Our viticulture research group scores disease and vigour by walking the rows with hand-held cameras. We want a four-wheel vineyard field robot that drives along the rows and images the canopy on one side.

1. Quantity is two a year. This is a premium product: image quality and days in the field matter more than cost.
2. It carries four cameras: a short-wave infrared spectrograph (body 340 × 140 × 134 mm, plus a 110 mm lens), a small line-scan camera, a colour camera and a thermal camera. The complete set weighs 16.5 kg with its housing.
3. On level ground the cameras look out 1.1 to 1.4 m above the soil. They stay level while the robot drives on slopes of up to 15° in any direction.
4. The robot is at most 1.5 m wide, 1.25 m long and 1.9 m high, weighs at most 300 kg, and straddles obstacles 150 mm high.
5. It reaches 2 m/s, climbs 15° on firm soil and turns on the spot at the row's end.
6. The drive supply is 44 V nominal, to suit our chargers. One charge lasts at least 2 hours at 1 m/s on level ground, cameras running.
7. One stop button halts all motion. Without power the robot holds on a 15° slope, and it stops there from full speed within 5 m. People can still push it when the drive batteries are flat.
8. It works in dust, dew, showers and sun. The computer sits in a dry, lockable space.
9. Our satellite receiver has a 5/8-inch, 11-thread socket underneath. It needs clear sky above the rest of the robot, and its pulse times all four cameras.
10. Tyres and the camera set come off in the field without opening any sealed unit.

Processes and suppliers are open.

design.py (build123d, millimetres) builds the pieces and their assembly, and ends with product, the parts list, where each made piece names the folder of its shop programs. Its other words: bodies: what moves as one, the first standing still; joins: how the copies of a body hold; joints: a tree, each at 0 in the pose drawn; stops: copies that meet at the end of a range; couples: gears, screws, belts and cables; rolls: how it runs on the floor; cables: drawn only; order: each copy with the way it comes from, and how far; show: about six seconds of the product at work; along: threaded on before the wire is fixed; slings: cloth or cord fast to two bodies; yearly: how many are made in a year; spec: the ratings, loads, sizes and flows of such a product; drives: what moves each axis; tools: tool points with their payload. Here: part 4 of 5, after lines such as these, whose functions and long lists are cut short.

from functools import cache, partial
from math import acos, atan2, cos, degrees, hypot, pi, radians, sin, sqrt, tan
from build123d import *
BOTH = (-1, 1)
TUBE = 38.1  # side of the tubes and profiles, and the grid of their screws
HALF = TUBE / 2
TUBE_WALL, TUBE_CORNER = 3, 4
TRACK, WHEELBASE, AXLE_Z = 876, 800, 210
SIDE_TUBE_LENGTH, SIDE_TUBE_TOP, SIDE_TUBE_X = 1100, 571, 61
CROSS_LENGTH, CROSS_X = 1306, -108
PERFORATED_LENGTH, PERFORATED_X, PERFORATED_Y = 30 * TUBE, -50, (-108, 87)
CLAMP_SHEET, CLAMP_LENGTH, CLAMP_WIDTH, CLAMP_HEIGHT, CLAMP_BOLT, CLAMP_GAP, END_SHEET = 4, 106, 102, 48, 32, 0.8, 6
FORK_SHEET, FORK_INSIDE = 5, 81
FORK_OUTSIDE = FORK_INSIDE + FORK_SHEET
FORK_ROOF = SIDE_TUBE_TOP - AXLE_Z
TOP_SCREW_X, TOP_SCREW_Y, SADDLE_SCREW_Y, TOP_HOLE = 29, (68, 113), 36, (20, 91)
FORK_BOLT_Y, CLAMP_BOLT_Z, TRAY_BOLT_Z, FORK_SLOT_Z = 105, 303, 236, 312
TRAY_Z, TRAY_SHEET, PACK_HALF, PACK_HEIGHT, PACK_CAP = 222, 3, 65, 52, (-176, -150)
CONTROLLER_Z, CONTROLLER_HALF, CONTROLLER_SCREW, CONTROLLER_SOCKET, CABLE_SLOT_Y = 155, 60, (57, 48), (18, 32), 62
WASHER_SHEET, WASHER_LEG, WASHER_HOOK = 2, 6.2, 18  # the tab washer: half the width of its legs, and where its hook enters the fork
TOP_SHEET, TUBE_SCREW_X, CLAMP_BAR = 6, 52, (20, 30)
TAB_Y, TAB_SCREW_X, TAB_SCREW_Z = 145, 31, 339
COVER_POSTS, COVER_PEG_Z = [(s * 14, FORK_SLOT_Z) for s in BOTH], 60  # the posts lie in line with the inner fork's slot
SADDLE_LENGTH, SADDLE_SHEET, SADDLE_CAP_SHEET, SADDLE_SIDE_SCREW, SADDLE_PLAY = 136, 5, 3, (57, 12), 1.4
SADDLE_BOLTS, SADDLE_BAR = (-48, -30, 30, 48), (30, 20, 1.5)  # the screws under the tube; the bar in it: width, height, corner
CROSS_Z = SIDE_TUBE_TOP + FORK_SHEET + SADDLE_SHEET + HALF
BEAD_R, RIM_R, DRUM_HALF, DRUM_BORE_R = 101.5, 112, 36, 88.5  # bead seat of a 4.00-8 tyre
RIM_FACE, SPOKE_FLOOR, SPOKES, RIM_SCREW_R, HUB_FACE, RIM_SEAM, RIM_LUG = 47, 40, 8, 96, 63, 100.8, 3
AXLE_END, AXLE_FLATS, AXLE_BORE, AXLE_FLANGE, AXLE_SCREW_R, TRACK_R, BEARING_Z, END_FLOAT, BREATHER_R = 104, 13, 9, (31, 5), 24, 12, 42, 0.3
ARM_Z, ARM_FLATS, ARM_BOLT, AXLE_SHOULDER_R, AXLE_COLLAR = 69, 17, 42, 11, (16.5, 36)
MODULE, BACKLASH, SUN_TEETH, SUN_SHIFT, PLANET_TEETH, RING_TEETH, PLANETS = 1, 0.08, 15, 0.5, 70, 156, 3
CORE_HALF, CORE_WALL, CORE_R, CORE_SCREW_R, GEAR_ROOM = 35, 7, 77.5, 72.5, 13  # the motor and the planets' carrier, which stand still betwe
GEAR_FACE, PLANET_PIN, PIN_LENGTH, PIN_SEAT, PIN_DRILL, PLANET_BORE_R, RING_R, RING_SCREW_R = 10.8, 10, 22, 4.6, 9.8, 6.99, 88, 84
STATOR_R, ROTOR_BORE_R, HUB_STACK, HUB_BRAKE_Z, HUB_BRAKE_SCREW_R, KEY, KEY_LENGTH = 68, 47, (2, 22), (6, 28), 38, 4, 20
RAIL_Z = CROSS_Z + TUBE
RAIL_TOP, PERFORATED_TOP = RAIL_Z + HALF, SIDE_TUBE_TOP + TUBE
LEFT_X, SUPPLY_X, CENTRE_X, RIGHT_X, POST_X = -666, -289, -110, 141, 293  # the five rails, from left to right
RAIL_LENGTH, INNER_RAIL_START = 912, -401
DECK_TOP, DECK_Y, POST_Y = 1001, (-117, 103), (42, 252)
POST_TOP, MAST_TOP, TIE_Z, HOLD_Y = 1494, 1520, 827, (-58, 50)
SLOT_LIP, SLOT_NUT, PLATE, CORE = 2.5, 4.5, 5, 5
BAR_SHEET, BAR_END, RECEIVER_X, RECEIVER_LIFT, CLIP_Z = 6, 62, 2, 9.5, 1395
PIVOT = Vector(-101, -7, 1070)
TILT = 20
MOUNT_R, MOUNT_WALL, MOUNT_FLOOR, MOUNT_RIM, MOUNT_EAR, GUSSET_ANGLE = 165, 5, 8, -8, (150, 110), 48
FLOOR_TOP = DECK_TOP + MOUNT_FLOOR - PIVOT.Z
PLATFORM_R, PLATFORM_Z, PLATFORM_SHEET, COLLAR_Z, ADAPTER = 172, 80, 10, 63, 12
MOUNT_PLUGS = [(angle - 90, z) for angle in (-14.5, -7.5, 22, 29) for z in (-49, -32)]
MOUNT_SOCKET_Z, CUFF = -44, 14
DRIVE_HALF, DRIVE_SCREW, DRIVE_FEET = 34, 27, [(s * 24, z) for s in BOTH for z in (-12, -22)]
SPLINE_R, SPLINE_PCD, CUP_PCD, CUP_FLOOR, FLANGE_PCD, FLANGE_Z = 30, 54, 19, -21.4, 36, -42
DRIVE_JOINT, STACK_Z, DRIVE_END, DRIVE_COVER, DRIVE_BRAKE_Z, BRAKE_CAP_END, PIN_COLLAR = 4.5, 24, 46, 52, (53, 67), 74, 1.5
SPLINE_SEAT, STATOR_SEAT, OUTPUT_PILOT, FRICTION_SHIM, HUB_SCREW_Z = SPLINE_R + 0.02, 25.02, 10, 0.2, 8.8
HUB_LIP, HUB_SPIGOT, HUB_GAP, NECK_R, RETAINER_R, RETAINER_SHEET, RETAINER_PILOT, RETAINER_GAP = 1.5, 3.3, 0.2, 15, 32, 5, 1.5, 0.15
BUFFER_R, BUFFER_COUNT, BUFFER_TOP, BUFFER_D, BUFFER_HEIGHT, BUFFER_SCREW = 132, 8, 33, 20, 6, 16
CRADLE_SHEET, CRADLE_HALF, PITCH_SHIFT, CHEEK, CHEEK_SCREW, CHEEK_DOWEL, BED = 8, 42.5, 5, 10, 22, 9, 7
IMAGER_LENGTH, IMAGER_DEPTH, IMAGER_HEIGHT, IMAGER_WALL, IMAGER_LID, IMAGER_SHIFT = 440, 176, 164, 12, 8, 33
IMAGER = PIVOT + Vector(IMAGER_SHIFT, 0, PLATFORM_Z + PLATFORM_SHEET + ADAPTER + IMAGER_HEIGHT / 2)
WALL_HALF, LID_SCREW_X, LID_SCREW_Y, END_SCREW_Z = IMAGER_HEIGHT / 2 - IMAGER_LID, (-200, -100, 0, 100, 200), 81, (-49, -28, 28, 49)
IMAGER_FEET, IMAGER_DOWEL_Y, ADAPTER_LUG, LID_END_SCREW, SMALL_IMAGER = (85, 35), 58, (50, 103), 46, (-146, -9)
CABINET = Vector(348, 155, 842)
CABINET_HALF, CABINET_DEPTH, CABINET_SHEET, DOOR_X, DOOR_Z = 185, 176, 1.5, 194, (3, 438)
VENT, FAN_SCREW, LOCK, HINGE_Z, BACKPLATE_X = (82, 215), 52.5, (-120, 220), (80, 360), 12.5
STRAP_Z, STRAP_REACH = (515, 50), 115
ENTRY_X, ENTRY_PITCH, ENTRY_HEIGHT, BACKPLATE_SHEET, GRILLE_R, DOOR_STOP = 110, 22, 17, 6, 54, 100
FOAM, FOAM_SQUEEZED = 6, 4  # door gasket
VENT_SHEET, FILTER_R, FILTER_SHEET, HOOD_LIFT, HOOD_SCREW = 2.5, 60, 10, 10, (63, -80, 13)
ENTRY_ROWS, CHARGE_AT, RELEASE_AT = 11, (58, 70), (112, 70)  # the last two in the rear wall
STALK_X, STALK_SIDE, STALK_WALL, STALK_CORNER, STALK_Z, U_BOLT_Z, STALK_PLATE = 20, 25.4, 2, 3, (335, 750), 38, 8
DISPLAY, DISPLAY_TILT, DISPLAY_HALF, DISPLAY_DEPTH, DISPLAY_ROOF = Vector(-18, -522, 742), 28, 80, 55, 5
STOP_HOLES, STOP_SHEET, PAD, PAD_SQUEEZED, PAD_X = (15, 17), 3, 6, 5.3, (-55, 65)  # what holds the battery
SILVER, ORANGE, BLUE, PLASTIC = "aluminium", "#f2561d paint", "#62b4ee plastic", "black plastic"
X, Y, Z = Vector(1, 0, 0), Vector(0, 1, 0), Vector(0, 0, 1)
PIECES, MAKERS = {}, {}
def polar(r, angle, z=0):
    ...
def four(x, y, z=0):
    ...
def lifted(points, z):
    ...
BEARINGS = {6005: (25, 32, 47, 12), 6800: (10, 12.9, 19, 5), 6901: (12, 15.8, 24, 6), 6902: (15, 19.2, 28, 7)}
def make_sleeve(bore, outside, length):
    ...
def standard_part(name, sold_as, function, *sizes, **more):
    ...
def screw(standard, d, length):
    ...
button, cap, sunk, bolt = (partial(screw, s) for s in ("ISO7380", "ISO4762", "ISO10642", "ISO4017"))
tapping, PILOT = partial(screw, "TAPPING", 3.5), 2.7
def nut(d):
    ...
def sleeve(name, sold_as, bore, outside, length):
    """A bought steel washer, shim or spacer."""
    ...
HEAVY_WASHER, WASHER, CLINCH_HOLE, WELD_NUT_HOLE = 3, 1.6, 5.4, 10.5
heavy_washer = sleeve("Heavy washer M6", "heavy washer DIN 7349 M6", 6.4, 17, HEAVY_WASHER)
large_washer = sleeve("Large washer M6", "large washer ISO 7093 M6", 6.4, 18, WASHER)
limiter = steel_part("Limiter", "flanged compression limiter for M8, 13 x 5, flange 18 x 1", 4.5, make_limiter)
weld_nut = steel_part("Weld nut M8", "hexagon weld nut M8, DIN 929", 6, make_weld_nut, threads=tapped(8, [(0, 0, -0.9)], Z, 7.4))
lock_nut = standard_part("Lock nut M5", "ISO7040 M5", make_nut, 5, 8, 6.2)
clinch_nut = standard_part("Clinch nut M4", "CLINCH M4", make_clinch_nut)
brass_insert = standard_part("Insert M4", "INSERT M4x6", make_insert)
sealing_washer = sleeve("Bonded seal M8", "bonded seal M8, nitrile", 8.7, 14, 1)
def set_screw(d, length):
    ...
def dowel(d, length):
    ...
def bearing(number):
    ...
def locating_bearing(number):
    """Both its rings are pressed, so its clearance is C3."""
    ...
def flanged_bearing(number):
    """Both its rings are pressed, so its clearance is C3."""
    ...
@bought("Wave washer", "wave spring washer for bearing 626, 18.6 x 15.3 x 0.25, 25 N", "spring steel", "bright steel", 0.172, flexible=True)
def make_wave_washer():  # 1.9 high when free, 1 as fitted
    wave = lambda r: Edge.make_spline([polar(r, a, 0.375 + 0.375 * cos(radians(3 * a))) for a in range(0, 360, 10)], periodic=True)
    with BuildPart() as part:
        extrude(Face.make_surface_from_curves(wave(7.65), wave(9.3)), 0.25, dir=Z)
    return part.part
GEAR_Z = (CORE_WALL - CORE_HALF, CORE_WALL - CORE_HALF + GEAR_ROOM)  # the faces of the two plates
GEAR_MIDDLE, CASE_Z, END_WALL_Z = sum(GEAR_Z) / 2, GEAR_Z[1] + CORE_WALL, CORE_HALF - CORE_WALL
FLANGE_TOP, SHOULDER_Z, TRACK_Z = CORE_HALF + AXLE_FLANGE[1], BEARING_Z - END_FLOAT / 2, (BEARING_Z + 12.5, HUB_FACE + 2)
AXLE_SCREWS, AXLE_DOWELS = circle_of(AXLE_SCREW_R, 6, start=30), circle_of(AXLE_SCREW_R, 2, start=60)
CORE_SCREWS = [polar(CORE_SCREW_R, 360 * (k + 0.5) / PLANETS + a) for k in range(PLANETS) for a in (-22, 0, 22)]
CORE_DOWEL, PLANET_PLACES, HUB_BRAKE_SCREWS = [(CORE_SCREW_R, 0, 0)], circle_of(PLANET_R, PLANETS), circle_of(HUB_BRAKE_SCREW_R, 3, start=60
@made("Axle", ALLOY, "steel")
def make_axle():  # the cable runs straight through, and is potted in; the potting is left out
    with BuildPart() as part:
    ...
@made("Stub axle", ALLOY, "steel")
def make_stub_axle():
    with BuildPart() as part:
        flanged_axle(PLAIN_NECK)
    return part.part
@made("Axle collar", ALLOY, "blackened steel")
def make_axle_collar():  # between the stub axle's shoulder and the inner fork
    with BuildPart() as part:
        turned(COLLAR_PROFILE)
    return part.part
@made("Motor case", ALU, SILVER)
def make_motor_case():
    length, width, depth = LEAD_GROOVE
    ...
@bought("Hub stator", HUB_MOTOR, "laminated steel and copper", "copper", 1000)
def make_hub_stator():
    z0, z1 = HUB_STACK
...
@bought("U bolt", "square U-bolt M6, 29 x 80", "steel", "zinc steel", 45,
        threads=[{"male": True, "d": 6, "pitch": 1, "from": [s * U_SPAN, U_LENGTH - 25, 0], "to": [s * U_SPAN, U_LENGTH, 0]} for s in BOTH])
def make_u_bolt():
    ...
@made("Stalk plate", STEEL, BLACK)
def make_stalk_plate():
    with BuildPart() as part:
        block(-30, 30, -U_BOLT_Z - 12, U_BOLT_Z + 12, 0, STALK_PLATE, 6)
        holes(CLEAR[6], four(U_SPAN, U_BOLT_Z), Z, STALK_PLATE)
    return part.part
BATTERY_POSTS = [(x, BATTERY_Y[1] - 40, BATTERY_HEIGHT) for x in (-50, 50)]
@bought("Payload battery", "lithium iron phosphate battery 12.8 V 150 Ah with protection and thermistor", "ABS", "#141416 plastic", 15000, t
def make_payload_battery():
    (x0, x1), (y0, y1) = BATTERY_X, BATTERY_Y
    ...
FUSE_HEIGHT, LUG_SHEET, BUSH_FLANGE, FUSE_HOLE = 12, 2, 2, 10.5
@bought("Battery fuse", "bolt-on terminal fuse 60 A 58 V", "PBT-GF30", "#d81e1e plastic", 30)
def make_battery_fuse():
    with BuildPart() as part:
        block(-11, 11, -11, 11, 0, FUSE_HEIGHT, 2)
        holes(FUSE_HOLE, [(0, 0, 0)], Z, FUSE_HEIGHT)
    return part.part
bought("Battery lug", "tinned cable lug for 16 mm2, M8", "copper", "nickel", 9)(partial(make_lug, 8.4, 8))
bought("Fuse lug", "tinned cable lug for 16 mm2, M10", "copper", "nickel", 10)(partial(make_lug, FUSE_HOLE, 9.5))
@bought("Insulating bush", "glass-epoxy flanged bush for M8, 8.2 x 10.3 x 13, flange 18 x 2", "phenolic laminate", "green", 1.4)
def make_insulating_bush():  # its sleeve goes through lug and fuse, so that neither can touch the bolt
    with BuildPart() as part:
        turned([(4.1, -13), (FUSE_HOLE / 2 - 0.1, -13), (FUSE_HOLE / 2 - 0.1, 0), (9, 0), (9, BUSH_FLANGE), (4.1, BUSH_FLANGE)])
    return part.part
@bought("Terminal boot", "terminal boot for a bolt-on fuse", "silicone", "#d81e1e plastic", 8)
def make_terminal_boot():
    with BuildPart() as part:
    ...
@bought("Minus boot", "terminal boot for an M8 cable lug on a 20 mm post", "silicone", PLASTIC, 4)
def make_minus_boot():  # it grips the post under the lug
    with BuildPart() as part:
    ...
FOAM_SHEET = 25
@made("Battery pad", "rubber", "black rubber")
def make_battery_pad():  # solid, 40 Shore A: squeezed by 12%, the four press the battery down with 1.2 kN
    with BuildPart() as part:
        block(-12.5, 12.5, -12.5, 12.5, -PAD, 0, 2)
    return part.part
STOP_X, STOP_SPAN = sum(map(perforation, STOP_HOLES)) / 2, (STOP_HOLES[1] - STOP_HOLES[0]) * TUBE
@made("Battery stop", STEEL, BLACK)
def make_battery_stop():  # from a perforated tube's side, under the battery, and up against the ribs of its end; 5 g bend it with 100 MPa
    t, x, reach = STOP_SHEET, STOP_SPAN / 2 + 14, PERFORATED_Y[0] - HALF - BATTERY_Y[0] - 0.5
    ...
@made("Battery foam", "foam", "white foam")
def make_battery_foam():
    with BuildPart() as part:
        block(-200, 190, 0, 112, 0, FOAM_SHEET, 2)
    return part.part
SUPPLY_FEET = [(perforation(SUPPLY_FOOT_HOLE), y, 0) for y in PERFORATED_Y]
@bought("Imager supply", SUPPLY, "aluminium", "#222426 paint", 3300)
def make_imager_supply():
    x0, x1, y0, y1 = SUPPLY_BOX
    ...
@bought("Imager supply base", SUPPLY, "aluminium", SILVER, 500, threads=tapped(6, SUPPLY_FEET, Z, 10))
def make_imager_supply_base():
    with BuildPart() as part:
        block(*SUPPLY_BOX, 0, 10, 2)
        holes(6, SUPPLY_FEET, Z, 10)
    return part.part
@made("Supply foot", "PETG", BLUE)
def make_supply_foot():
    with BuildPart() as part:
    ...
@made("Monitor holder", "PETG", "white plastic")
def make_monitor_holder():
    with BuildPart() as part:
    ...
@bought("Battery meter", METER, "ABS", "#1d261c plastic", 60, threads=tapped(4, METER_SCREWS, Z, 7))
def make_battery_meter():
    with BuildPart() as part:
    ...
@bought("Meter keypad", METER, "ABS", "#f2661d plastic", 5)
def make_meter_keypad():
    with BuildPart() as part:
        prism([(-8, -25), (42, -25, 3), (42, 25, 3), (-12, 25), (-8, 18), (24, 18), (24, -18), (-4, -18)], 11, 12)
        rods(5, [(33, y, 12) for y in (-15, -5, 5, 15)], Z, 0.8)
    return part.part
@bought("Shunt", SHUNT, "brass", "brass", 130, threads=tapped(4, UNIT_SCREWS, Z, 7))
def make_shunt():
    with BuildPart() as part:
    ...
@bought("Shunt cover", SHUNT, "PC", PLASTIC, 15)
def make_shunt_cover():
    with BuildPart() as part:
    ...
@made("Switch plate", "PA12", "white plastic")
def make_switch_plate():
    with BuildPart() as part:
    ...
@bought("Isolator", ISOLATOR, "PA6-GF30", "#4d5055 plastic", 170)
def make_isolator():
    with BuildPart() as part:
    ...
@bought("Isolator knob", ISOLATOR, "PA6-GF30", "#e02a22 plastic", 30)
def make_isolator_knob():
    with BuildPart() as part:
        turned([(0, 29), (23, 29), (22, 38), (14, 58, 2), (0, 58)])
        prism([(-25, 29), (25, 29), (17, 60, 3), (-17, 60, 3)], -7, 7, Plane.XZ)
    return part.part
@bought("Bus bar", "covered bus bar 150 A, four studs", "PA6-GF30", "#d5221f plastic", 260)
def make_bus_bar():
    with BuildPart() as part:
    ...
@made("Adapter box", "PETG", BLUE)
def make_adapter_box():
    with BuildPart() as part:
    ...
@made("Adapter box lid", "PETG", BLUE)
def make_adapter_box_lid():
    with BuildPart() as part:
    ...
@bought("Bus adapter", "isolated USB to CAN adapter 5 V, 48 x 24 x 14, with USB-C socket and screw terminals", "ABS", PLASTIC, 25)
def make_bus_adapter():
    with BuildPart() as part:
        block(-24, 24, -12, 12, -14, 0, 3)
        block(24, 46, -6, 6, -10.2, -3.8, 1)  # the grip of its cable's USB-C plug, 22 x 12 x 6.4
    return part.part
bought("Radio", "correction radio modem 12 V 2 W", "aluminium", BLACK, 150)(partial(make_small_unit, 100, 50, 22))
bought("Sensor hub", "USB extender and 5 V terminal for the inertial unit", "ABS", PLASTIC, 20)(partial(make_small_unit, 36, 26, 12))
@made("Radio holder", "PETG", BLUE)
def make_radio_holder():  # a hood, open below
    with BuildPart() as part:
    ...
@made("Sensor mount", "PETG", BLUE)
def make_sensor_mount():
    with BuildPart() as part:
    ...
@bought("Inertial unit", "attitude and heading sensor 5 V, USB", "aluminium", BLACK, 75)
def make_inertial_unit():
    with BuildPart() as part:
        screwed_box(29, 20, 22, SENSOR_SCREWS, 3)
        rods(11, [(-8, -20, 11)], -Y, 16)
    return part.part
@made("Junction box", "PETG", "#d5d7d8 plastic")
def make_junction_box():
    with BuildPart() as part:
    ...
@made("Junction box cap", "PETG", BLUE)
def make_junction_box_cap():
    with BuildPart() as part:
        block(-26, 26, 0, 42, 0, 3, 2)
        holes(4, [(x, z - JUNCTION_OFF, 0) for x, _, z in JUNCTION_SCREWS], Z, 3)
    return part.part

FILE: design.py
# ---- Assembly: where each copy lies, what it moves with, and the step that puts it there
PLACES, BODIES, JOINS, JOINTS, COUPLES, DRIVES = {}, {"frame": []}, [], [], [], []


def facing(at, z, x=None):
    """A place with its z (and x) along the given ways."""
    return Plane(Vector(at), x_dir=x, z_dir=z).location

def copies(name):
    return [place * MAKERS[name]() for place in PLACES[name]]


def join(kind, firsts, seconds):
    firsts, seconds = ([c] if isinstance(c, str) else c for c in (firsts, seconds))
    count = max(len(firsts), len(seconds))
    JOINS.extend([firsts[k % len(firsts)], seconds[k % len(seconds)], kind] for k in range(count))


class Stage:
    """A sub-assembly with its own frame of reference and its own steps."""

    def __init__(self, frame=Location(), body="frame"):
        self.frame, self.body, self.steps = frame, body, []

    def aside(self, frame=Location(), body=None):
        return Stage(self.frame * frame, body or self.body)

    def going_on(self, stage):
        """The same frame of reference, with the further steps done on another stage."""
        same = self.aside()
        same.steps = stage.steps
        return same

    def then(self, *moves):
        """Adds straight moves to the last step's way, from its place outward."""
        step = self.steps[-1]
        way, travel = step.pop("from"), step.pop("travel")
        step["path"] = [[v * travel for v in way], *map(self.way, moves)]

    def point(self, *p):
        return [round(v, 3) for v in (self.frame * Pos(*p)).position]

    def way(self, v):
        return [round(a - b, 4) for a, b in zip((self.frame * Pos(v)).position, self.frame.position)]

    def place(self, name, place, body=None):
        PLACES.setdefault(name, []).append(self.frame * place)
        copy = f"{name}-{len(PLACES[name])}"
        BODIES.setdefault(body or self.body, []).append(copy)
        return copy

    def step(self, names, way, travel):
        self.steps.append({"put": names, "from": self.way(way), "travel": travel} if self.steps else {"put": names})

    def put(self, name, place=Location(), way=Z, travel=60, body=None):
        """Puts one copy, or a list of copies that don't touch, coming from way."""
        names = [self.place(name, p, body) for p in (place if isinstance(place, list) else [place])]
        self.step(names, way, travel)
        return names if isinstance(place, list) else names[0]

    def fasten(self, name, points, way, travel=None, body=None):
        """Puts screws or nuts, with their z along way."""
        length = float(name.rpartition("x")[2]) if "x" in name.rpartition(" ")[2] else 20
        return self.put(name, [facing(p, way) for p in points], way, travel or length + 2, body)

    def unit(self, parts, place, way, travel=60):
        """Puts the parts (name, body) of one bought unit together."""
        names = [self.place(name, place, body) for name, body in parts]
        self.step(names, way, travel)
        return names

    def take(self, name, stage, way=Z, travel=100):
        self.steps.append({"group": name, "steps": stage.steps})
        self.steps.append({"put": ["@" + name], "from": self.way(way), "travel": travel} if len(self.steps) > 1 else {"put": ["@" + name]})


def hinge(name, on, moves, at, axis, **more):
    JOINTS.append({"name": name, "type": "hinge", "on": on, "moves": moves, "at": at, "axis": list(axis), **more})


FLIP = Rot(180, 0, 0)


def hub_motor(module, name, side):
    """One wheel with its motor, brake and gearing. Gives the stage and the tyre."""
    wheel, rotor = f"{name} wheel", f"{name} rotor"
    hub, meshed = module.aside(Plane.YZ.location), Rot(0, 0, 180)  # the sun has a gap toward each planet
    at = lambda points, z: [Pos(p) for p in lifted(points, z)]
    support = hub.put("Support plate")
    inner, outer = hub.unit(zip(locating_bearing(6901), (rotor, "frame")), Pos(0, 0, GEAR_Z[1]), -Z, 10)
    spindle = hub.aside(meshed, rotor).going_on(hub)
    sun = spindle.put("Sun shaft", way=-Z, travel=35)
    spindle.put(rotor_spacer, Pos(0, 0, KEY_Z - ROTOR_SPACER), Z, 30)
    key = spindle.put("Sun key", KEY_SEAT.location, X, 10)
    cup = spindle.aside()
    bell, magnets = cup.put("Rotor bell"), cup.put("Hub rotor", way=-Z, travel=30)
    spindle.take(f"{name} rotor", cup, Z, 30)
    pins = hub.put(planet_pin, at(PLANET_PLACES, GEAR_MIDDLE - PIN_LENGTH / 2), -Z, 30)
    join("press", [outer, *pins, *hub.put(dowel(4, 12), at(CORE_DOWEL, CASE_Z - 6), Z, 10)], support)
    join("press", [inner, key, bell], sun)
    motor = hub.aside()
    case, stator = motor.put("Motor case"), motor.put("Hub stator", way=-Z, travel=40)
    join("glue", [stator, magnets], [case, bell])  # retaining compound
    motor.step([motor.place("Hub brake", Location()), motor.place("Hub brake disc", meshed, rotor)], -Z, 40)
    motor.fasten(button(4, 25), lifted(HUB_BRAKE_SCREWS, HUB_BRAKE_Z[0] + 3), -Z)

    def add_axle(stage, axle, plate):
        join("press", stage.put(dowel(5, 10), at(AXLE_DOWELS, CORE_HALF - 6), Z, 10), plate)
        stage.put(axle, travel=10)
        stage.fasten(sunk(5, 12), lifted(AXLE_SCREWS, FLANGE_TOP), Z)

    add_axle(motor, "Axle", case)
    hub.take(f"{name} motor", motor, Z, 40)
    hub.put(thrust_washer, at(PLANET_PLACES, GEAR_Z[1] - 1), -Z, 25)
    planets = []
    for k, place in enumerate(PLANET_PLACES):
        gear = hub.aside(Pos(place) * Pos(0, 0, GEAR_MIDDLE) * Rot(0, 0, 360 * k / PLANETS), f"{name} planet {k + 1}")
        planets.append((gear, gear.put("Planet")))
        needle_cup, _ = gear.unit([("Needle cup", gear.body), ("Needle cage", "frame")], Pos(0, 0, -NEEDLE_BEARING_L / 2), Z, 15)
        join("press", needle_cup, planets[-1][1])
        hub.take(gear.body, gear, -Z, 25)
    hub.put(thrust_washer, at(PLANET_PLACES, GEAR_Z[0]), -Z, 12)
    hub.put(carrier_spacer, at(CORE_SCREWS, GEAR_Z[0]), -Z, 25)
    inner, _ = hub.unit(zip(bearing(6800), (rotor, "frame")), Pos(0, 0, GEAR_Z[0] - BEARINGS[6800][3]), -Z, 10)
    carrier = hub.put("Carrier plate", way=-Z, travel=12)
    join("press", [inner, *pins], [sun, *[carrier] * PLANETS])
    hub.fasten(button(4, 35), lifted(CORE_SCREWS, CARRIER_RIM_Z), -Z)
    hub.put("Wave washer", Pos(0, 0, 1 - CORE_HALF), -Z, 5)
    add_axle(hub.aside(FLIP).going_on(hub), "Stub axle", carrier)
    shell = hub.aside(body=wheel)
    drum = shell.put("Drum")
    dowels = shell.put(dowel(4, 16), at(RING_DOWELS, RING_Z[1] + DRUM_WEB - 16), -Z, 30)
    driven = shell.put("Driven ring", way=-Z, travel=25)
    shell.fasten(button(4, 20), lifted(RING_SCREWS, RING_Z[0]), -Z, 32)
    hub.take(f"{name} drum", shell, -Z, 145)
    turns = {1: Location(), -1: Rot(0, 180, 0)}
    for s in BOTH:
        lid = hub.aside(turns[s], wheel)
        cover = lid.put("Rim cover")
        _, outer = lid.unit(zip(bearing(6005), ("frame", wheel)), Pos(0, 0, BEARING_Z), -Z, 25)
        join("press", [outer, lid.put("Shaft seal", Pos(0, 0, HUB_FACE - 7.5), Z, 12)], cover)
        lid.put("Rim O-ring", Pos(0, 0, DRUM_HALF - 0.9), -Z, 10)
        lid.fasten("Hub breather", [(BREATHER_R, 0, RIM_FACE)], Z)
        hub.take(f"{name} cover {(s + 3) // 2}", lid, Z * s, 80)
        lid.going_on(hub).fasten(button(5, 12), lifted(HUB_SCREWS, SPOKE_FLOOR), Z)
    tyre = hub.put("Tyre", turns[side], Z, 160, wheel)
    join("press", [*dowels, tyre], drum)  # the tyre's beads are tight on the drum, and its air presses them on the rings
    for s in BOTH:
        rim = hub.aside(turns[s], wheel).going_on(hub)
        rim.put("Rim ring", travel=70)
        rim.fasten(button(5, 16), lifted(RIM_SCREWS, RIM_LUG_Z), Z)
    hub.fasten("Tyre valve", [Vector(VALVE_AT) + Z * SPOKE_FLOOR], Z, body=wheel)
    hub.put("Torque arm", travel=40)
    hub.put("Axle collar", FLIP, -Z, 40)

    for body in (wheel, rotor):
        hinge(body, "frame", body, hub.point(0, 0, 0), X)
    for gear, planet in planets:
        hinge(gear.body, "frame", gear.body, gear.point(0, 0, 0), X)
        COUPLES.append({"follows": gear.body, "drive": wheel, "ratio": RING_TEETH / PLANET_TEETH, "between": [planet, driven]})
    COUPLES.append({"follows": rotor, "drive": gear.body, "ratio": -PLANET_TEETH / SUN_TEETH, "between": [sun, planet]})
    DRIVES.append({"joint": wheel, "by": [stator, magnets], "rated": 48, "peak": 140, "speed": 690, "brake": True})
    return hub, tyre


WHEELS, MODULES, BAYS = [], {}, {}


def wheel_module(pair, side, end):
    """Slides a fork on a pair of side tubes, and fits its pack bay, its wheel, its controller and its cover."""
    name = ("front " if end < 0 else "rear ") + ("left" if side < 0 else "right")
    m = Stage(Pos(side * TRACK / 2, end * WHEELBASE / 2, AXLE_Z) * Rot(0, 0, 90 - 90 * side))
    out = side * end  # the robot's end, along the module's y
    join("weld", m.put("Top plate", Pos(0, 0, FORK_ROOF) * FLIP), m.put("Pack keeper", Rot(0, 0, 90 - 90 * out), -Z))  # MIG fillets
    m.put("Inner fork", Rot(0, 0, 180))
    fork = m.put("Outer fork")
    join("snap", m.put("Slot grommet", Pos(0, -out * CABLE_SLOT_Y), X, 12), fork)
    m.fasten(sunk(6, 12), [(x, y, FORK_ROOF + FORK_SHEET) for x, y in TOP_SCREWS], Z)
    m.fasten(set_screw(6, 10), four(*TOP_HOLE, FORK_ROOF + FORK_SHEET - 1), Z)
    m.fasten(button(5, 8), [(s * TAB_SCREW_X, out * TAB_Y, TAB_SCREW_Z + 5) for s in BOTH], Y * out)
    m.put("Clamp bar", [Pos(0, s * FORK_BOLT_Y, BAR_FOOT + CLAMP_BAR[1] / 2) for s in BOTH], -Z, 380)
    for s in BOTH:
        m.fasten(button(8, 20), [(s * FORK_OUTSIDE, k * FORK_BOLT_Y, CLAMP_BOLT_Z) for k in BOTH], X * s)
    pair.take(f"{name} fork", m, Y * end, 460)
    m = m.going_on(pair)
    m.fasten(set_screw(8, 40), four(TUBE_SCREW_X, FORK_BOLT_Y, TUBE_FOOT - 40), -Z)
    m.fasten(nut(8), four(TUBE_SCREW_X, FORK_BOLT_Y, BAR_FOOT), -Z)
    tray = m.aside(Pos(0, 0, TRAY_Z))
    pan = tray.put("Pack tray", Rot(0, 0, 90))
    for s in BOTH:
        join("weld", tray.put(weld_nut, [facing((s * (FORK_INSIDE - TRAY_SHEET), k * FORK_BOLT_Y, TRAY_BOLT_Z - TRAY_Z), -X * s, Y) for k in BOTH], -X * s, 10), pan)
    if end < 0:  # the rear bays stay empty
        bay = BAYS[side] = tray.aside(Pos(0, 0, TRAY_SHEET) * Rot(0, 0, 90 + 90 * out)).going_on(tray)
        bay.put("Pack cradle")
        bay.fasten(button(4, 10), lifted(CRADLE_SCREWS, -TRAY_SHEET), -Z)
    m.take(f"{name} tray", tray, Y * out, 340)
    for s in BOTH:
        m.fasten(button(8, 16), [(s * FORK_OUTSIDE, k * FORK_BOLT_Y, TRAY_BOLT_Z) for k in BOTH], X * s)
    hub, tyre = hub_motor(m, name, side)
    m.take(f"{name} wheel", hub, -Z, 240)
    m.fasten(button(8, 16), [(FORK_OUTSIDE, s * ARM_BOLT, 0) for s in BOTH], X)
    for s in BOTH:
        m.put("Tab washer", facing((s * FORK_OUTSIDE, 0, 0), X * s, Y * s), X * s, 60)
        m.fasten(nut(16), [(s * (FORK_OUTSIDE + WASHER_SHEET), 0, 0)], X * s, 50)  # 100 N m
    m.put("Wheel controller", facing((FORK_OUTSIDE, 0, CONTROLLER_Z), X, Y), X)
    m.fasten(button(5, 8), [(FORK_OUTSIDE + 3, y, CONTROLLER_Z + z) for y, z, _ in CONTROLLER_FEET], X, 40)
    peg_place = facing((FORK_OUTSIDE, 0, COVER_PEG_Z), X)
    join("snap", m.put("Cover grommet", peg_place, X, 12), fork)
    cover = m.aside()
    sheet = cover.put("Fork cover")
    join("weld", [*cover.put("Cover post", [facing((FORK_OUTSIDE, y, z), X) for y, z in COVER_POSTS], -X), cover.put("Cover peg", peg_place, -X)], sheet)  # TIG tacks
    m.take(f"{name} fork cover", cover, X)
    m.fasten(cap(6, 16), [(FORK_INSIDE, y, z) for y, z in COVER_POSTS], -X, 190)  # through the inner fork's slot
    WHEELS.append([f"{name} wheel", tyre])
    MODULES[side, end] = m


def crossing_clamp(stage, at, along):
    """Clamps an upper tube, which runs along x or y, on the lower one that it crosses at the given point."""
    turn = Pos(at) * Rot(0, 0, 90 if along == X else 0)
    stage.put("Clamp half", turn, Z)
    stage.put("Clamp half", turn * Rot(0, 0, 90) * FLIP, -Z, 42)
    if along == Y and abs(at[0]) > TRACK / 4:  # beside a fork
        stage.then(X * (-30 if at[0] > 0 else 30), Y * at[1])
    for name, s in ((button(8, 20), -1), (nut(8), 1)):
        stage.fasten(name, [Vector(at) + p for p in four(CLAMP_BOLT, CLAMP_BOLT, s * (CLAMP_GAP / 2 + CLAMP_SHEET))], Z * s, 56 if along == X else 22)


def plugged(stage, tube, centre, along, length, plug="Tube plug"):
    for s in BOTH:
        join("press", stage.put(plug, facing(Vector(centre) + along * s * length / 2, along * s, Z), along * s, 20), tube)


robot = Stage()
for side in BOTH:
    pair = Stage()
    centres = [(side * (TRACK / 2 + k * SIDE_TUBE_X), 0, SIDE_TUBE_TOP - HALF) for k in BOTH]
    tubes = pair.put("Side tube", [Pos(p) * Rot(0, 0, 90) for p in centres])
    for end in BOTH:
        wheel_module(pair, side, end)
    for tube, centre in zip(tubes, centres):
        plugged(pair, tube, centre, Y, SIDE_TUBE_LENGTH)
    robot.take("left side" if side < 0 else "right side", pair, X * side)
for end in BOTH:  # a cross tube takes its saddles on the bench, and comes down on the forks with them
    centre, foot = Vector(CROSS_X, end * WHEELBASE / 2, CROSS_Z), SIDE_TUBE_TOP + FORK_SHEET
    bench = Stage()
    tube = bench.put("Cross tube", Pos(centre))
    for side in BOTH:
        saddle = bench.aside(Pos(side * TRACK / 2, centre.Y, foot) * Rot(0, 0, 90 + 90 * end))  # its small screws face the robot's end
        on_tube = saddle.going_on(bench)
        on_tube.put("Saddle bar", Pos(0, SADDLE_BAR_Y, SADDLE_SHEET + TUBE_WALL + SADDLE_BAR[1] / 2), -X * side * end, 400)
        join("weld", saddle.put("Saddle base"), saddle.put("Saddle cap", Pos(0, SADDLE_PLAY / 2, SADDLE_SHEET + SADDLE_CAP_HEIGHT) * FLIP))  # MIG fillets
        bench.take(f"saddle {(side + 3) // 2} of {tube}", saddle, X * side, 400)
        on_tube.fasten(button(5, 16), [(k * SADDLE_SIDE_SCREW[0], -HALF - SADDLE_CAP_SHEET, SADDLE_SHEET + SADDLE_SIDE_SCREW[1]) for k in BOTH], -Y)
        on_tube.fasten(sunk(6, 25), [(x, 0, 0) for x in SADDLE_BOLTS], -Z)  # 9 N m
    plugged(bench, tube, centre, X, CROSS_LENGTH)
    robot.take(f"{tube} with saddles", bench)
    robot.fasten(sunk(6, 16), [(side * TRACK / 2 + x, centre.Y + y, foot + SADDLE_SHEET) for side in BOTH for x, y in SADDLE_SCREWS], Z)
for y, s in zip(PERFORATED_Y, BOTH):
    bench = Stage()
    tube = bench.put("Perforated tube", Pos(PERFORATED_X, y, SIDE_TUBE_TOP + HALF))
    stop = bench.aside(Pos(STOP_X, y + s * HALF, PERFORATED_TOP) * Rot(0, 0, 90 - 90 * s)).going_on(bench)
    bolts = lambda y: [(k * STOP_SPAN / 2, y, -HALF) for k in BOTH]
    stop.fasten(stop_sleeve, bolts(0.05 - TUBE), Y, 42)
    stop.put("Battery stop", way=Y)
    for name, at, way in ((large_washer, -TUBE, -Y), (bolt(6, 50), -TUBE - WASHER, -Y), (nut(6), STOP_SHEET, Y)):
        stop.fasten(name, bolts(at), way)
    robot.take(f"{tube} with its stop", bench)
    for side in BOTH:
        crossing_clamp(robot, (side * (TRACK / 2 - SIDE_TUBE_X), y, SIDE_TUBE_TOP), X)


# ---- Frame
class Member:
    """A length of profile, which takes its slot nuts and caps on the bench."""

    def __init__(self, name, start, along, caps=(), way=Z, travel=60):
        self.bench, self.along, self.length, self.nuts = Stage(), along, PROFILES[name][0], None
        self.copy = self.bench.put(name, facing(start, along, Y if along == X else X))
        for end in caps:
            out = along * (2 * end - 1)
            join("press", self.bench.put("Profile cap", facing(Vector(start) + along * end * self.length, out, Y if along == X else X), out, 15), self.copy)
        robot.take(f"{self.copy} with nuts", self.bench, way, travel)

    def nut(self, first, out, count=1, way=None):
        """A nut under count holes of the face out, from first on. Gives the holes."""
        way, first = way or self.along, Vector(first)
        if not self.nuts:
            self.nuts = {"put": [], "from": list(self.along), "travel": round(self.length + 20)}
            self.bench.steps.insert(1, self.nuts)
        self.nuts["put"].append(self.bench.place(SLOT_NUTS[count], facing(first - out * SLOT_LIP, out, way)))
        return [first + way * k * TUBE for k in range(count)]


def slot_screws(points, out, thickness=PLATE, name=None):
    robot.fasten(name or button(8, 16), [p + out * thickness for p in points], out)


def gusset(name, crossing, out, rail, along, leg, up):
    """A tee or corner plate over the crossing of a rail's and a leg's middle lines."""
    face = Vector(crossing) + out * HALF
    z = along.cross(up)
    robot.put(name, facing(face if z.dot(out) > 0 else face + out * PLATE, z, along), *((up, 120) if up == Z else (out, 20)))
    first = face - along * TUBE if name == "Tee plate" else face
    slot_screws(rail.nut(first, out, 3, along) + leg.nut(face + up * TUBE, out, 2, up), out)


def angle(corner, first, first_out, second, second_out):
    """An angle bracket in the corner between the faces first_out and second_out of two members."""
    corner = Vector(corner)
    way, travel = ((first_out + second_out).normalized(), 12) if first else (-Y, 60)
    robot.put("Angle bracket", facing(corner, second_out.cross(first_out), second_out), way, travel)
    for member, out, way in ((first, first_out, second_out), (second, second_out, first_out)):
        if member:
            slot_screws(member.nut(corner + way * HALF, out, 2, way), out)


RAILS = {}
for x in (SUPPLY_X, CENTRE_X, RIGHT_X, POST_X):
    RAILS[x] = Member("Rail", (x, INNER_RAIL_START if x in (CENTRE_X, RIGHT_X) else -RAIL_LENGTH / 2, RAIL_Z), Y, (0, 1))
    for end in BOTH:
        crossing_clamp(robot, (x, end * WHEELBASE / 2, CROSS_Z + HALF), Y)
LEFT_END = WHEELBASE / 2 - HALF
left = RAILS[LEFT_X] = Member("Left rail", (LEFT_X, END_SHEET - LEFT_END, CROSS_Z), Y)
for end in BOTH:
    left.bench.put("Rail end bracket", facing((LEFT_X, end * LEFT_END, CROSS_Z), -Y * end, Z), Y * end)
    left.bench.fasten(sunk(6, 20), [(LEFT_X, end * LEFT_END, CROSS_Z)], Y * end)
    robot.put("Clamp half", facing((LEFT_X, end * LEFT_END, CROSS_Z), Y * end, Z), Y * end)
    for name, y, s in ((button(8, 20), LEFT_END - END_SHEET, -end), (nut(8), LEFT_END + CLAMP_GAP / 2 + CLAMP_SHEET, end)):
        robot.fasten(name, [(LEFT_X + x, end * y, CROSS_Z + z) for x, z, _ in four(CLAMP_BOLT, CLAMP_BOLT)], Y * s)

LEGS, POSTS, MASTS = {}, [], []
for y in DECK_Y:
    foot = CROSS_Z + HALF
    leg = LEGS[LEFT_X, y] = Member("Left leg", (LEFT_X, y, foot), Z)
    for s in BOTH:
        angle((LEFT_X, y + s * HALF, foot), left, Z, leg, Y * s)
    leg = LEGS[CENTRE_X, y] = Member("Centre leg", (CENTRE_X, y, RAIL_TOP), Z)
    gusset("Tee plate", (CENTRE_X, y, RAIL_Z), -X, RAILS[CENTRE_X], Y, leg, Z)
    leg = LEGS[RIGHT_X, y] = Member("Right leg", (RIGHT_X, y, RAIL_TOP), Z, (1,))
    gusset("Tee plate", (RIGHT_X, y, RAIL_Z), X, RAILS[RIGHT_X], Y, leg, Z)
    angle((RIGHT_X, y - HALF, RAIL_TOP), RAILS[RIGHT_X], Z, leg, -Y)
for y, plate in zip(POST_Y, ("Tee plate", "Corner plate")):
    POSTS.append(Member("Cabinet post", (POST_X, y, RAIL_TOP), Z, (1,)))
    angle((POST_X, y - HALF, RAIL_TOP), RAILS[POST_X], Z, POSTS[-1], -Y)
    for s in BOTH:
        gusset(plate, (POST_X, y, RAIL_Z), X * s, RAILS[POST_X], -Y, POSTS[-1], Z)
for x in (SUPPLY_X, CENTRE_X):
    MASTS.append(Member("Antenna post", (x, POST_Y[1], RAIL_TOP), Z))
    angle((x, POST_Y[1] - HALF, RAIL_TOP), RAILS[x], Z, MASTS[-1], -Y)
gusset("Corner plate", (SUPPLY_X, POST_Y[1], RAIL_Z), -X, RAILS[SUPPLY_X], -Y, MASTS[0], Z)

# ---- Payload battery under its ties and hold-down rails; the imager's supply on its feet
battery = robot.put("Payload battery", Pos(0, 0, PERFORATED_TOP), Z, 420)
join("glue", robot.put("Battery foam", facing((RIGHT_X - HALF - FOAM_SHEET, 0, RAIL_Z - HALF), X, Y), Z, 140), RAILS[RIGHT_X].copy)  # self-adhesive
minus_post, plus_post = lifted(BATTERY_POSTS, PERFORATED_TOP + 6)
fuse = robot.put("Battery fuse", Pos(plus_post))
robot.put("Fuse lug", Pos(plus_post + Z * FUSE_HEIGHT))
robot.put("Insulating bush", Pos(plus_post + Z * (FUSE_HEIGHT + LUG_SHEET)))  # the current's only way is through the fuse
robot.fasten(bolt(8, 25), [plus_post + Z * (FUSE_HEIGHT + LUG_SHEET + BUSH_FLANGE)], Z)
robot.put("Battery lug", Pos(minus_post))
robot.fasten(bolt(8, 12), [minus_post + Z * LUG_SHEET], Z)
join("press", robot.put("Minus boot", Pos(minus_post)), battery)
join("snap", robot.put("Terminal boot", Pos(plus_post)), fuse)
TIES = {x: Member("Tie", (x, TIE_START, TIE_Z), Y, travel=200) for x in (CENTRE_X, RIGHT_X)}
for x, y, s, up in ((CENTRE_X, DECK_Y[0], 1, -1), (CENTRE_X, DECK_Y[1], -1, -1), (RIGHT_X, DECK_Y[0], 1, -1), (RIGHT_X, DECK_Y[1], -1, 1)):
    angle((x, y + s * HALF, TIE_Z + up * HALF), TIES[x], Z * up, LEGS[x, y], Y * s)
for y in HOLD_Y:
    rail = Member("Hold down rail", (CENTRE_X + HALF, y, TIE_Z), X)
    join("glue", rail.bench.put("Battery pad", [Pos(x, y, TIE_Z - HALF) for x in PAD_X], -Z), rail.copy)  # self-adhesive
    top = Vector(CENTRE_X, y, TIE_Z + HALF)
    robot.put("Joining strip", Pos(top))
    slot_screws(TIES[CENTRE_X].nut(top, Z) + rail.nut(top + X * TUBE, Z, 2), Z)
    robot.fasten(heavy_washer, [(RIGHT_X + HALF, y, TIE_Z)], X, 10)
    robot.fasten(button(6, 55), [(RIGHT_X + HALF + HEAVY_WASHER, y, TIE_Z)], X)
robot.put("Supply foot", [Pos(p) for p in lifted(SUPPLY_FEET, PERFORATED_TOP)])
robot.unit([("Imager supply base", None), ("Imager supply", None)], Pos(0, 0, RAIL_TOP), Z)
robot.put(foot_sleeve, [Pos(p) for p in lifted(SUPPLY_FEET, SIDE_TUBE_TOP)], -Z, 90)
robot.fasten(large_washer, lifted(SUPPLY_FEET, SIDE_TUBE_TOP), -Z)
robot.fasten(bolt(6, 95), lifted(SUPPLY_FEET, SIDE_TUBE_TOP - WASHER), -Z)

# ---- Deck and antenna
DECK, DECK_Z = [], DECK_TOP - HALF
for y, s in zip(DECK_Y, BOTH):
    rail = Member("Deck rail", (LEFT_X - HALF, y, DECK_Z), X)
    angle((LEFT_X + HALF, y, DECK_TOP - TUBE), rail, -Z, LEGS[LEFT_X, y], X)
    angle((RIGHT_X - HALF, y, DECK_TOP - TUBE), rail, -Z, LEGS[RIGHT_X, y], -X)
    gusset("Tee plate", (CENTRE_X, y, DECK_Z), Y * s, rail, X, LEGS[CENTRE_X, y], -Z)
    DECK.append(rail)
for mast, x, s in zip(MASTS, (SUPPLY_X, CENTRE_X), (1, -1)):
    angle((x + s * HALF, POST_Y[1], MAST_TOP), None, -Z, mast, X * s)
robot.put("Antenna bar", Pos(0, POST_Y[1], MAST_TOP))
robot.fasten(sunk(6, 20), [(x, POST_Y[1], MAST_TOP + BAR_SHEET) for x in BAR_HOLES], Z)
robot.fasten(nut(6), [(x, POST_Y[1], MAST_TOP - PLATE) for x in BAR_HOLES], -Z, 12)
RECEIVER_AT = Vector(RECEIVER_X, POST_Y[1], MAST_TOP + BAR_SHEET + RECEIVER_LIFT)
robot.fasten("Receiver bolt", [(RECEIVER_X, POST_Y[1], MAST_TOP)], -Z, 42)
robot.fasten("Receiver nut", [RECEIVER_AT - Z * RECEIVER_LIFT], Z, 30)
robot.unit([("Receiver", None), ("Receiver dome", None)], Pos(RECEIVER_AT), Z)


# ---- Stabilising mount
def mount_drive(frame, name, on, moves, axis, lead_angle, idler):
    """One drive, built on the bench. lead_angle: where its cable leaves. idler: whether its end carries an idler's pin and bearing. Gives its stage."""
    rotor, d = f"{name} rotor", Stage(frame, on)
    d.put("Gear housing")
    d.unit([("Output bearing inner", moves), ("Output bearing outer", on)], Pos(0, 0, ROLLER_Z), -Z, 20)
    d.put(nose_o_ring, Pos(0, 0, ROLLER_Z + 0.4 * NOSE_CORD), -Z, 10)
    nose = d.aside(Pos(0, 0, ROLLER_Z - RETAINER_SHEET))
    retainer = nose.put("Bearing retainer")
    join("press", nose.put("Output seal", Pos(0, 0, SEAL_Z), Z, 10), retainer)
    d.take(f"{name} retainer", nose, -Z, 10)
    d.fasten(button(3, 12), lifted(RETAINER_SCREWS, ROLLER_Z - RETAINER_SHEET), -Z)
    output = d.put("Output shaft", way=-Z, body=moves)
    join("press", d.put(dowel(4, 10), [Pos(p) for p in lifted(FLANGE_DOWELS, FLANGE_Z - 5)], -Z, 12, moves), output)
    join("press", d.put(dowel(4, 10), [Pos(p) for p in lifted(HUB_DOWELS, OUTPUT_END - 5.5)], Z, 40, moves), output)
    d.put("Cup hub", body=moves)
    d.put("Friction shim", Pos(0, 0, CUP_SEAT), body=moves)
    flexspline = d.put("Flexspline", body=moves)
    d.put("Clamp disc", Pos(0, 0, CUP_FLOOR + 3), body=moves)
    d.fasten(cap(3, 16), lifted(CUP_SCREWS, CUP_FLOOR + 5), Z, 40, moves)
    d.put("Circular spline")
    d.fasten(cap(3, 12), lifted(SPLINE_SCREWS, 6.5), Z)
    d.put(joint_o_ring, Pos(0, 0, DRIVE_JOINT - 0.4 * JOINT_CORD), Z, 10)
    upper = d.aside(Rot(0, 0, lead_angle)).going_on(d)
    motor = upper.aside()
    case = motor.put("Motor housing")
    inner, outer = motor.unit(zip(flanged_bearing(6800), (rotor, on)), Pos(0, 0, ROTOR_SHOULDER) * FLIP, Z)
    stator = motor.put("Drive stator", Pos(0, 0, STACK_Z))
    spindle = motor.aside(body=rotor)
    shaft = spindle.put("Rotor shaft")
    magnets, code = spindle.put("Drive rotor", Pos(0, 0, STACK_Z)), spindle.put("Encoder ring", Pos(0, 0, STACK_Z + 15))
    motor.take(f"{name} rotor", spindle)
    generator = motor.put("Wave generator", way=-Z, body=rotor)
    motor.fasten(sleeve("End washer", "steel washer for M3", 3.2, 12, 1), [(0, 0, 0)], -Z, body=rotor)
    motor.fasten(button(3, 6), [(0, 0, -1)], -Z, body=rotor)
    for way in HUB_SCREW_WAYS:
        motor.fasten(set_screw(3, 5), [way * (ROTOR_END_R + 5) + Z * HUB_SCREW_Z], way, 32, rotor)
        motor.fasten(set_screw(4, 4), [way * DRIVE_HALF + Z * HUB_SCREW_Z], way)  # keeps the grease in
    join("press", [outer, inner], [case, shaft])
    join("glue", [stator, magnets, code], [case, shaft, shaft])  # retaining compound
    lid = upper.aside()
    lid.put("Drive cover")
    lid.put("Wave washer", Pos(0, 0, FLOAT_Z + BEARINGS[6800][3]), -Z, 20)
    inner, _ = lid.unit(zip(bearing(6800), (rotor, on)), Pos(0, 0, FLOAT_Z), -Z, 20)
    join("press", inner, shaft)
    lid.put("Encoder board", Pos(0, 0, DRIVE_END - 1), -Z, 20)
    lid.fasten(button(3, 6), lifted(ENCODER_SCREWS, DRIVE_END - 2.6), -Z)
    motor.take(f"{name} cover", lid, Z, 30)  # the wave generator's hub stands on the anvil, and a sleeve through the cover presses the bearing's inner ring
    d.take(f"{name} motor", motor, Z, 30)
    upper.unit([("Drive brake", on), ("Drive brake disc", rotor)], Location(), Z, 20)
    upper.fasten(cap(3, 16), lifted(DRIVE_BRAKE_SCREWS, DRIVE_BRAKE_Z[1] - 3), Z)
    if idler:
        end = upper.aside()
        holder, pin = end.put("Brake cap"), end.put("Idler pin", Pos(0, 0, BRAKE_CAP_END))
        inner, _ = end.unit(zip(bearing(6902), (on, moves)), Pos(0, 0, BRAKE_CAP_END + PIN_COLLAR), Z, 15)
        join("press", [pin, inner], [holder, pin])
        d.take(f"{name} brake cap", end, Z, 30)
    d.fasten(cap(4, 60 if idler else 55), four(DRIVE_SCREW, DRIVE_SCREW, DRIVE_COVER + CAP_FLANGE * bool(idler)), Z)
    hinge(name, on, moves, list(PIVOT), axis, range=[-TILT, TILT])  # the controller keeps the two tilts together within a cone of this angle
    hinge(rotor, on, rotor, list(PIVOT), axis)
    COUPLES.append({"follows": rotor, "drive": name, "ratio": -100, "between": [generator, flexspline], "unit": True})
    DRIVES.append({"joint": name, "by": [stator, magnets], "rated": 24, "peak": 50, "speed": 60, "brake": True})
    return d


mount = Stage(Pos(PIVOT))
tub = mount.aside()
floor, wall = tub.put("Mount floor", Pos(0, 0, FLOOR_TOP - MOUNT_FLOOR)), tub.put("Mount wall")
join("weld", wall, floor)  # TIG, inside
gussets = tub.put("Ear gusset", [Rot(0, 0, a + s * GUSSET_ANGLE) for a in (0, 180) for s in BOTH])
join("weld", gussets * 2, [floor] * 4 + [wall] * 4)
mount.take("mount base", tub)
for a, z in MOUNT_PLUGS:
    out = Vector(polar(1, a))
    join("snap", mount.put("Hole plug", facing(polar(MOUNT_R, a, z), out), out, 12), wall)
mount.fasten("Mount connector", [(-MOUNT_R, 0, MOUNT_SOCKET_Z)], -X, 20)
mount.put("Panel nut M16", facing((-sqrt((MOUNT_R - MOUNT_WALL) ** 2 - PANEL_NUTS[16][0] ** 2 / 3), 0, MOUNT_SOCKET_Z), X, Y), X, 14)

servo = mount.aside(SERVO_AT * Pos(0, 0, FLOOR_TOP)).going_on(mount)
servo.put("Mount servo drive")
servo.fasten(button(4, 10), lifted(SERVO_SCREWS, 3), Z)
roll = mount_drive(Pos(PIVOT) * facing((0, ROLL_ORIGIN, 0), Y, -X), "mount roll", "frame", "cradle", Y, -90, False)
core = mount.aside(body="cradle")
core.take("roll drive", roll)
yoke, ROLL_IDLER = core.aside(), facing((0, IDLER_Y, 0), -Y, X)
cradle, roll_pin = yoke.put("Cradle"), yoke.put("Idler pin", facing((0, -CRADLE_HALF, 0), -Y), -Y, 20)
inner, _ = yoke.unit(zip(bearing(6902), ("cradle", "frame")), ROLL_IDLER, -Y, 15)
join("press", [roll_pin, inner], [cradle, roll_pin])
core.take("cradle with idler", yoke, -Y, 60)
core.fasten(button(4, 10), [(x, CRADLE_HALF - CRADLE_SHEET + 3, z) for x, z, _ in FLANGE_SCREWS], -Y)
join("press", core.put(dowel(4, 12), [Pos(x, y, -DRIVE_HALF - 7) for x, y in PITCH_FEET[1:3]], Z, 70), cradle)
pitch = mount_drive(Pos(PIVOT) * facing((PITCH_SHIFT, 0, 0), X, Y), "mount pitch", "cradle", "platform", X, 0, True)
core.take("pitch drive", pitch)
core.fasten(button(5, 16), [(x, y, -DRIVE_HALF - CRADLE_SHEET) for x, y in PITCH_FEET[::3]], -Z)
core.put("Driven cheek", facing((CHEEK_X[0], 0, 0), X, Y), -X, 20, "platform")
core.fasten(cap(4, 14), [(CHEEK_X[0], y, z) for y, z, _ in FLANGE_SCREWS], -X, body="platform")
core.put("Idler cheek", facing((CHEEK_X[1], 0, 0), X, Y), X, 20, "platform")
core.put("Idler stand", ROLL_IDLER, -Y, 20, "frame")
bed = mount.aside()
stand = bed.put("Roll stand")
join("press", bed.put(dowel(4, 12), [Pos(x, y, z - 7) for places, z in ((ROLL_FEET[1:3], -DRIVE_HALF), (IDLER_DOWELS, BED_TOP)) for x, y in places]), stand)
mount.take("roll bed", bed)
mount.take("mount drives", core)
mount.fasten(sunk(5, 45), [(x, y, FLOOR_TOP - MOUNT_FLOOR) for x, y in ROLL_FEET[::3]], -Z)
mount.fasten(sunk(5, 25), [(x, y, FLOOR_TOP - MOUNT_FLOOR) for x, y in IDLER_FEET], -Z)
posts = mount.put("Buffer post", [Pos(p) for p in lifted(BUFFERS, FLOOR_TOP)])
mount.fasten(sunk(6, BUFFER_SCREW), lifted(BUFFERS, FLOOR_TOP - MOUNT_FLOOR), -Z)
join("glue", mount.put("Buffer", [Pos(p) * FLIP for p in lifted(BUFFERS, BUFFER_TOP - BUFFER_HEIGHT)]), posts)  # self-adhesive
boot = mount.aside()
bellows, cuff = boot.unit([("Bellows", "frame"), ("Bellows cuff", "platform")], Location(), Z)
bands = [boot.put("Band clamp", Pos(0, 0, MOUNT_RIM - CUFF / 2) * Rot(0, 0, -62), -Z, 20), boot.put("Band clamp", Pos(0, 0, COLLAR_Z + CUFF / 2) * Rot(0, 0, -108), Z, 20, "platform")]
mount.take("bellows", boot, Z, 110)
join("clamp", bands, [bellows, cuff])
top = mount.aside(body="platform")
platform, collar = top.put("Platform", Pos(0, 0, PLATFORM_Z)), top.put("Platform collar", way=-Z)
join("weld", collar, platform)  # TIG, inside
join("press", cuff, collar)  # the cuff is stretched over the collar, under its band
join("press", top.put(dowel(4, 12), [Pos(x, y, PLATFORM_Z - 6) for x, y in CHEEK_DOWELS], -Z, 10), platform)
top.put("Platform gyro", Pos(GYRO_X, 0, PLATFORM_Z) * FLIP, -Z)
top.fasten(button(4, 10), [Vector(p) + (GYRO_X, 0, PLATFORM_Z - 3) for p in GYRO_SCREWS], -Z)
mount.take("platform", top)
mount.fasten(sunk(5, 20), [(x, y, PLATFORM_Z + PLATFORM_SHEET) for x, y in CHEEK_SCREWS], Z, body="platform")
robot.take("mount", mount, Z, 60)
slot_screws([p for rail, y in zip(DECK, DECK_Y) for s in BOTH for p in rail.nut((PIVOT.X + s * MOUNT_EAR[0], y, DECK_TOP), Z)], Z, MOUNT_FLOOR, cap(8, 16))

# ---- Cameras: the imager is built and closed on the bench, and comes off the platform by four screws
case = Stage(Pos(IMAGER), "platform")
FRONT, REAR = facing((0, -IMAGER_DEPTH / 2, 0), -Y, X), facing((0, IMAGER_DEPTH / 2, 0), Y, -X)
LENS_END, SOCKET_END = facing((-IMAGER_LENGTH / 2, 0, 0), -X, -Y), facing((IMAGER_LENGTH / 2, 0, 0), X, Y)
case.put("Imager floor", Pos(0, 0, -IMAGER_HEIGHT / 2) * FLIP)
end = case.aside(LENS_END)
join("glue", end.put("Imager lens end"), end.put("Lens dust ring", Pos(0, 0, -IMAGER_WALL - FOAM), -Z))  # self-adhesive
end.put("Lens hood")
end.fasten(cap(4, 20), lifted(HOOD_SCREWS, -IMAGER_WALL), -Z)
case.take("lens end", end)
end = case.aside(SOCKET_END)
end.put("Imager socket end")
panel = end.put("Socket panel", Pos(PANEL_Y, 0))
end.fasten(button(3, 8), [Vector(p) + (PANEL_Y, 0, 3) for p in PANEL_SCREWS], Z)
for name, ((x, y), d, _) in CAPPED_SOCKETS.items():
    end.fasten(name, [(PANEL_Y + x, y, 3)], Z)
    end.put(f"Panel nut M{d}", Pos(PANEL_Y + x, y, 0) * FLIP, -Z, 25)
join("snap", end.put("Data socket", Pos(PANEL_Y + DATA_SOCKET[0], DATA_SOCKET[1], 3)), panel)
end.fasten("Dryer cartridge", [DRYER_AT], Z, 30)
case.take("socket end", end)
front, rear = case.aside(FRONT), case.aside(REAR)
front.put("Imager front side")
small = front.aside()
small.put("Camera plate")
at = Pos(*SMALL_IMAGER, 10)
small.step([small.place("Small imager", at), *(small.place("Small imager lid", at * Pos(0, s * 33.5)) for s in BOTH)], Z, 20)
small.fasten(sunk(5, 16), SMALL_IMAGER_SCREWS, -Z)
rear.put("Imager rear side")
rear.put("Imager entry", Pos(IMAGER_ENTRY))
rear.fasten(button(4, 25), [IMAGER_ENTRY + p + Z * ENTRY_HEIGHT for p in IMAGER_ENTRY_SCREWS], Z)
for name, at in zip(("Colour camera", "Thermal camera"), SIDE_CAMERAS):
    rear.put(name, Pos(at))
    rear.fasten(button(4, 16), [Vector(p) + (*at, -IMAGER_WALL) for p in SIDE_CAMERA_SCREWS], -Z)
for name, stage, s in (("front side", front, -1), ("rear side", rear, 1)):
    case.take(name, stage, Y * s, 30)
    case.fasten(cap(4, 16), [(x, s * (IMAGER_DEPTH / 2 - 4.5), z) for x, z, _ in SIDE_SCREWS], Y * s)
front = front.going_on(case)
front.take("small imager", small)
front.fasten(button(4, 12), lifted(CARRIER_PLATE_SCREWS, 6), Z)
lid_screws = lambda s: lifted([(x, k * LID_SCREW_Y, 0) for x in LID_SCREW_X for k in BOTH] + LID_END_SCREWS, s * (IMAGER_HEIGHT / 2 - 4.2))
case.fasten(cap(4, 12), lid_screws(-1), -Z)
foot = mount.aside(Pos(0, 0, PLATFORM_Z + PLATFORM_SHEET), "platform")
adapter = foot.put("Imager adapter")
join("press", foot.put(dowel(6, 30), [Pos(p) for p in lifted(IMAGER_DOWELS, -5)]), adapter)  # they locate platform, case and spectrograph
case.take("imager adapter", foot, -Z, 30)
foot.going_on(case).fasten(sunk(6, 18), four(*IMAGER_FEET), -Z)
case.put("Spectrograph", travel=160)
case.fasten(cap(5, 12), lifted(OPTICS_FEET, 6 - WALL_HALF), Z)
case.fasten("Imager lens", [(-160, 0, 0)], -X, 140)
case.put("Imager top", Pos(0, 0, IMAGER_HEIGHT / 2))
case.fasten(cap(4, 12), lid_screws(1), Z)
robot.take("imager", case, Z, 60)
foot.going_on(robot).fasten(cap(6, 20), four(*ADAPTER_LUG, ADAPTER), Z)

# ---- Cabinet
cabinet = Stage(Pos(CABINET))
shell = cabinet.put("Cabinet body")


def clinch_nuts(stage, screws, sheet):
    """The nuts behind a hinge leaf's screws."""
    join("press", stage.fasten(clinch_nut, [at + p - Y * (3 + CABINET_SHEET) for at in HINGES for p in screws], -Y, 8), sheet)


clinch_nuts(cabinet, PIN_LEAF_SCREWS, shell)
join("weld", cabinet.put("Backplate post", [facing((CABINET_SHEET, y, z), X) for y, z in BACKPLATE_SCREWS], X), shell)  # TIG
panels = [cabinet.put("Cabinet floor", way=-Z), cabinet.put("Cabinet frame", facing((CABINET_DEPTH - CABINET_SHEET, 0, 0), X, Y), X), cabinet.put("Cabinet roof")]
join("weld", panels, shell)
for k, (y, z) in enumerate(STRAP_BOLTS):
    up = Z * BOTH[k % 2]
    cabinet.put("Cabinet strap", facing(Vector(POST_X + HALF - CABINET.X, y, z) - up * STRAP_REACH, X, up.cross(X)), -X)
for name, x, way in ((sealing_washer, CABINET_SHEET, X), (button(8, 16), CABINET_SHEET + 1, X), (nut(8), -4, -X)):
    cabinet.fasten(name, [(x, y, z) for y, z in STRAP_BOLTS], way)
join("press", cabinet.fasten(clinch_nut, [(x, INSIDE, z) for x, z in FAN_SCREWS], -Y, 8), shell)
cabinet.put("Cabinet entry", way=-Z)
cabinet.fasten(button(5, 25), lifted(ENTRY_SCREWS, -ENTRY_HEIGHT), -Z)
cabinet.fasten(nut(5), lifted(ENTRY_SCREWS, CABINET_SHEET), Z, 60)
cabinet.then(X * 120)
plate = cabinet.aside(facing((BACKPLATE_X, 0, 0), X, Y))
plate.put("Backplate")
for name, (_, at, width, *_) in CABINET_UNITS.items():
    plate.put(name, Pos(*at, BACKPLATE_SHEET))
    plate.fasten(button(4, 8), [Vector(p) + (*at, BACKPLATE_SHEET + 2) for p in unit_screws(width)], Z)
spacer = standard_part("Board spacer", "plain spacer for M3, 6 across, 6 long", make_sleeve, 3.2, 6, 6, material="aluminium", finish=SILVER, grams=0.3)
plate.put(spacer, [Pos(Vector(p) + (*BOARD_AT, BACKPLATE_SHEET)) for p in BOARD_SCREWS])
plate.put("Trigger board", Pos(*BOARD_AT, BACKPLATE_SHEET + 6))
plate.fasten(button(3, 12), [Vector(p) + (*BOARD_AT, BACKPLATE_SHEET + 7.6) for p in BOARD_SCREWS], Z)
cabinet.take("backplate", plate, X, 200)
cabinet.fasten(button(6, 14), [(BACKPLATE_X + BACKPLATE_SHEET, y, z) for y, z in BACKPLATE_SCREWS], X)
cabinet.put("Fan", facing((VENT[0], -INSIDE, VENT[1]), Y, X), Y, 18.8)  # it passes between the computer and the door's frame
cabinet.then(X * 200)
for s, fixing in ((-1, screw("TAPPING", 4.8, 16)), (1, button(4, 8))):  # all screws of the vents are driven from outside: into the fan, or into nuts
    vent = cabinet.aside(facing((VENT[0], s * CABINET_HALF, VENT[1]), Y * s, -X * s)).going_on(cabinet)
    vent_frame = vent.put("Vent frame")
    vent.fasten(fixing, four(FAN_SCREW, FAN_SCREW, VENT_SHEET), Z)
    join("press", vent.put("Filter mat", Pos(0, 0, VENT_SHEET)), vent_frame)
    hood = vent.aside()
    hood_shell = hood.put("Vent hood")
    join("press", hood.fasten(brass_insert, HOOD_FIXINGS, -Y), hood_shell)  # set hot
    vent.take(f"vent hood {(s + 3) // 2}", hood, Y, HOOD_LIFT)
    vent.then(Z * 40)
    vent.fasten(button(4, 10), [Vector(p) - Y * SHELF for p in HOOD_FIXINGS], -Y, 20)
for name, its_nut, (x, z) in (("Charge socket", "Panel nut M25", CHARGE_AT), ("Release button", "Release button nut", RELEASE_AT)):
    cabinet.fasten(name, [(x, CABINET_HALF, z)], Y, 45)
    cabinet.fasten(its_nut, [(x, INSIDE, z)], -Y, 40)
    cabinet.then(X * 140)
join("glue", cabinet.put("Door gasket", facing((CABINET_DEPTH, 0, 0), X, Y), X), panels[1])  # self-adhesive
door = cabinet.aside(body="door")
leaf = door.put("Cabinet door")
clinch_nuts(door, SOCKET_LEAF_SCREWS, leaf)
join("weld", door.put("Door rim", facing((CABINET_DEPTH + FOAM_SQUEEZED, 0, 0), X, Y), -X), leaf)  # TIG
LOCK_AT = facing((DOOR_X, *LOCK), X, Y)
lock = door.unit([("Lock housing", "door"), ("Lock barrel", "lock")], LOCK_AT, X)
door.fasten("Panel nut M20", [(DOOR_X - CABINET_SHEET, *LOCK)], -X, 25)
door.put("Lock tongue", LOCK_AT * Pos(0, 0, TONGUE_Z), -X, 10, "lock")
door.fasten(sleeve("Large washer M5", "large washer ISO 7093 M5", 5.3, 15, 1.2), [(DOOR_X + TONGUE_Z - TONGUE_SHEET, *LOCK)], -X, body="lock")
door.fasten(button(5, 10), [(DOOR_X + TONGUE_Z - TONGUE_SHEET - 1.2, *LOCK)], -X, body="lock")
cabinet.take("door", door, Y, TONGUE_OVERLAP + 1)
cabinet.then(X * 60)
for at in HINGES:
    leaves = cabinet.unit([("Hinge pin leaf", "frame"), ("Hinge socket leaf", "door")], Pos(at), Y)
    for screws, body in ((PIN_LEAF_SCREWS, "frame"), (SOCKET_LEAF_SCREWS, "door")):
        cabinet.fasten(button(4, 8), [at + p for p in screws], Y, body=body)
hinge("door", "frame", "door", cabinet.point(*HINGES[0]), Z, range=[0, DOOR_STOP], after={"lock": 90})
hinge("lock", "door", "lock", cabinet.point(DOOR_X, *LOCK), X, range=[0, 90], holds_by=lock)
robot.take("cabinet", cabinet, X, 60)
slot_screws([p for post, y in zip(POSTS, POST_Y) for z in STRAP_Z for p in post.nut((POST_X + HALF, y, CABINET.Z + z), X)], X, 4, bolt(8, 12))

# ---- Dashboard
robot.put("Stalk", facing(STALK_AT + Z * sum(STALK_Z) / 2, Y, Z), -Y)
robot.put("Stalk plate", facing((STALK_X, -LEFT_END, CROSS_Z), Y, X), Y, 20)
robot.put("U bolt", [Pos(STALK_AT + (0, -STALK_SIDE / 2, CROSS_Z + s * U_BOLT_Z)) for s in BOTH], -Y, 90)
robot.fasten(nut(6), [(STALK_X + x, STALK_PLATE - LEFT_END, CROSS_Z + z) for x, z, _ in four(U_SPAN, U_BOLT_Z)], Y, 14)
dash = Stage(Pos(DISPLAY))
housing = dash.put("Display housing")
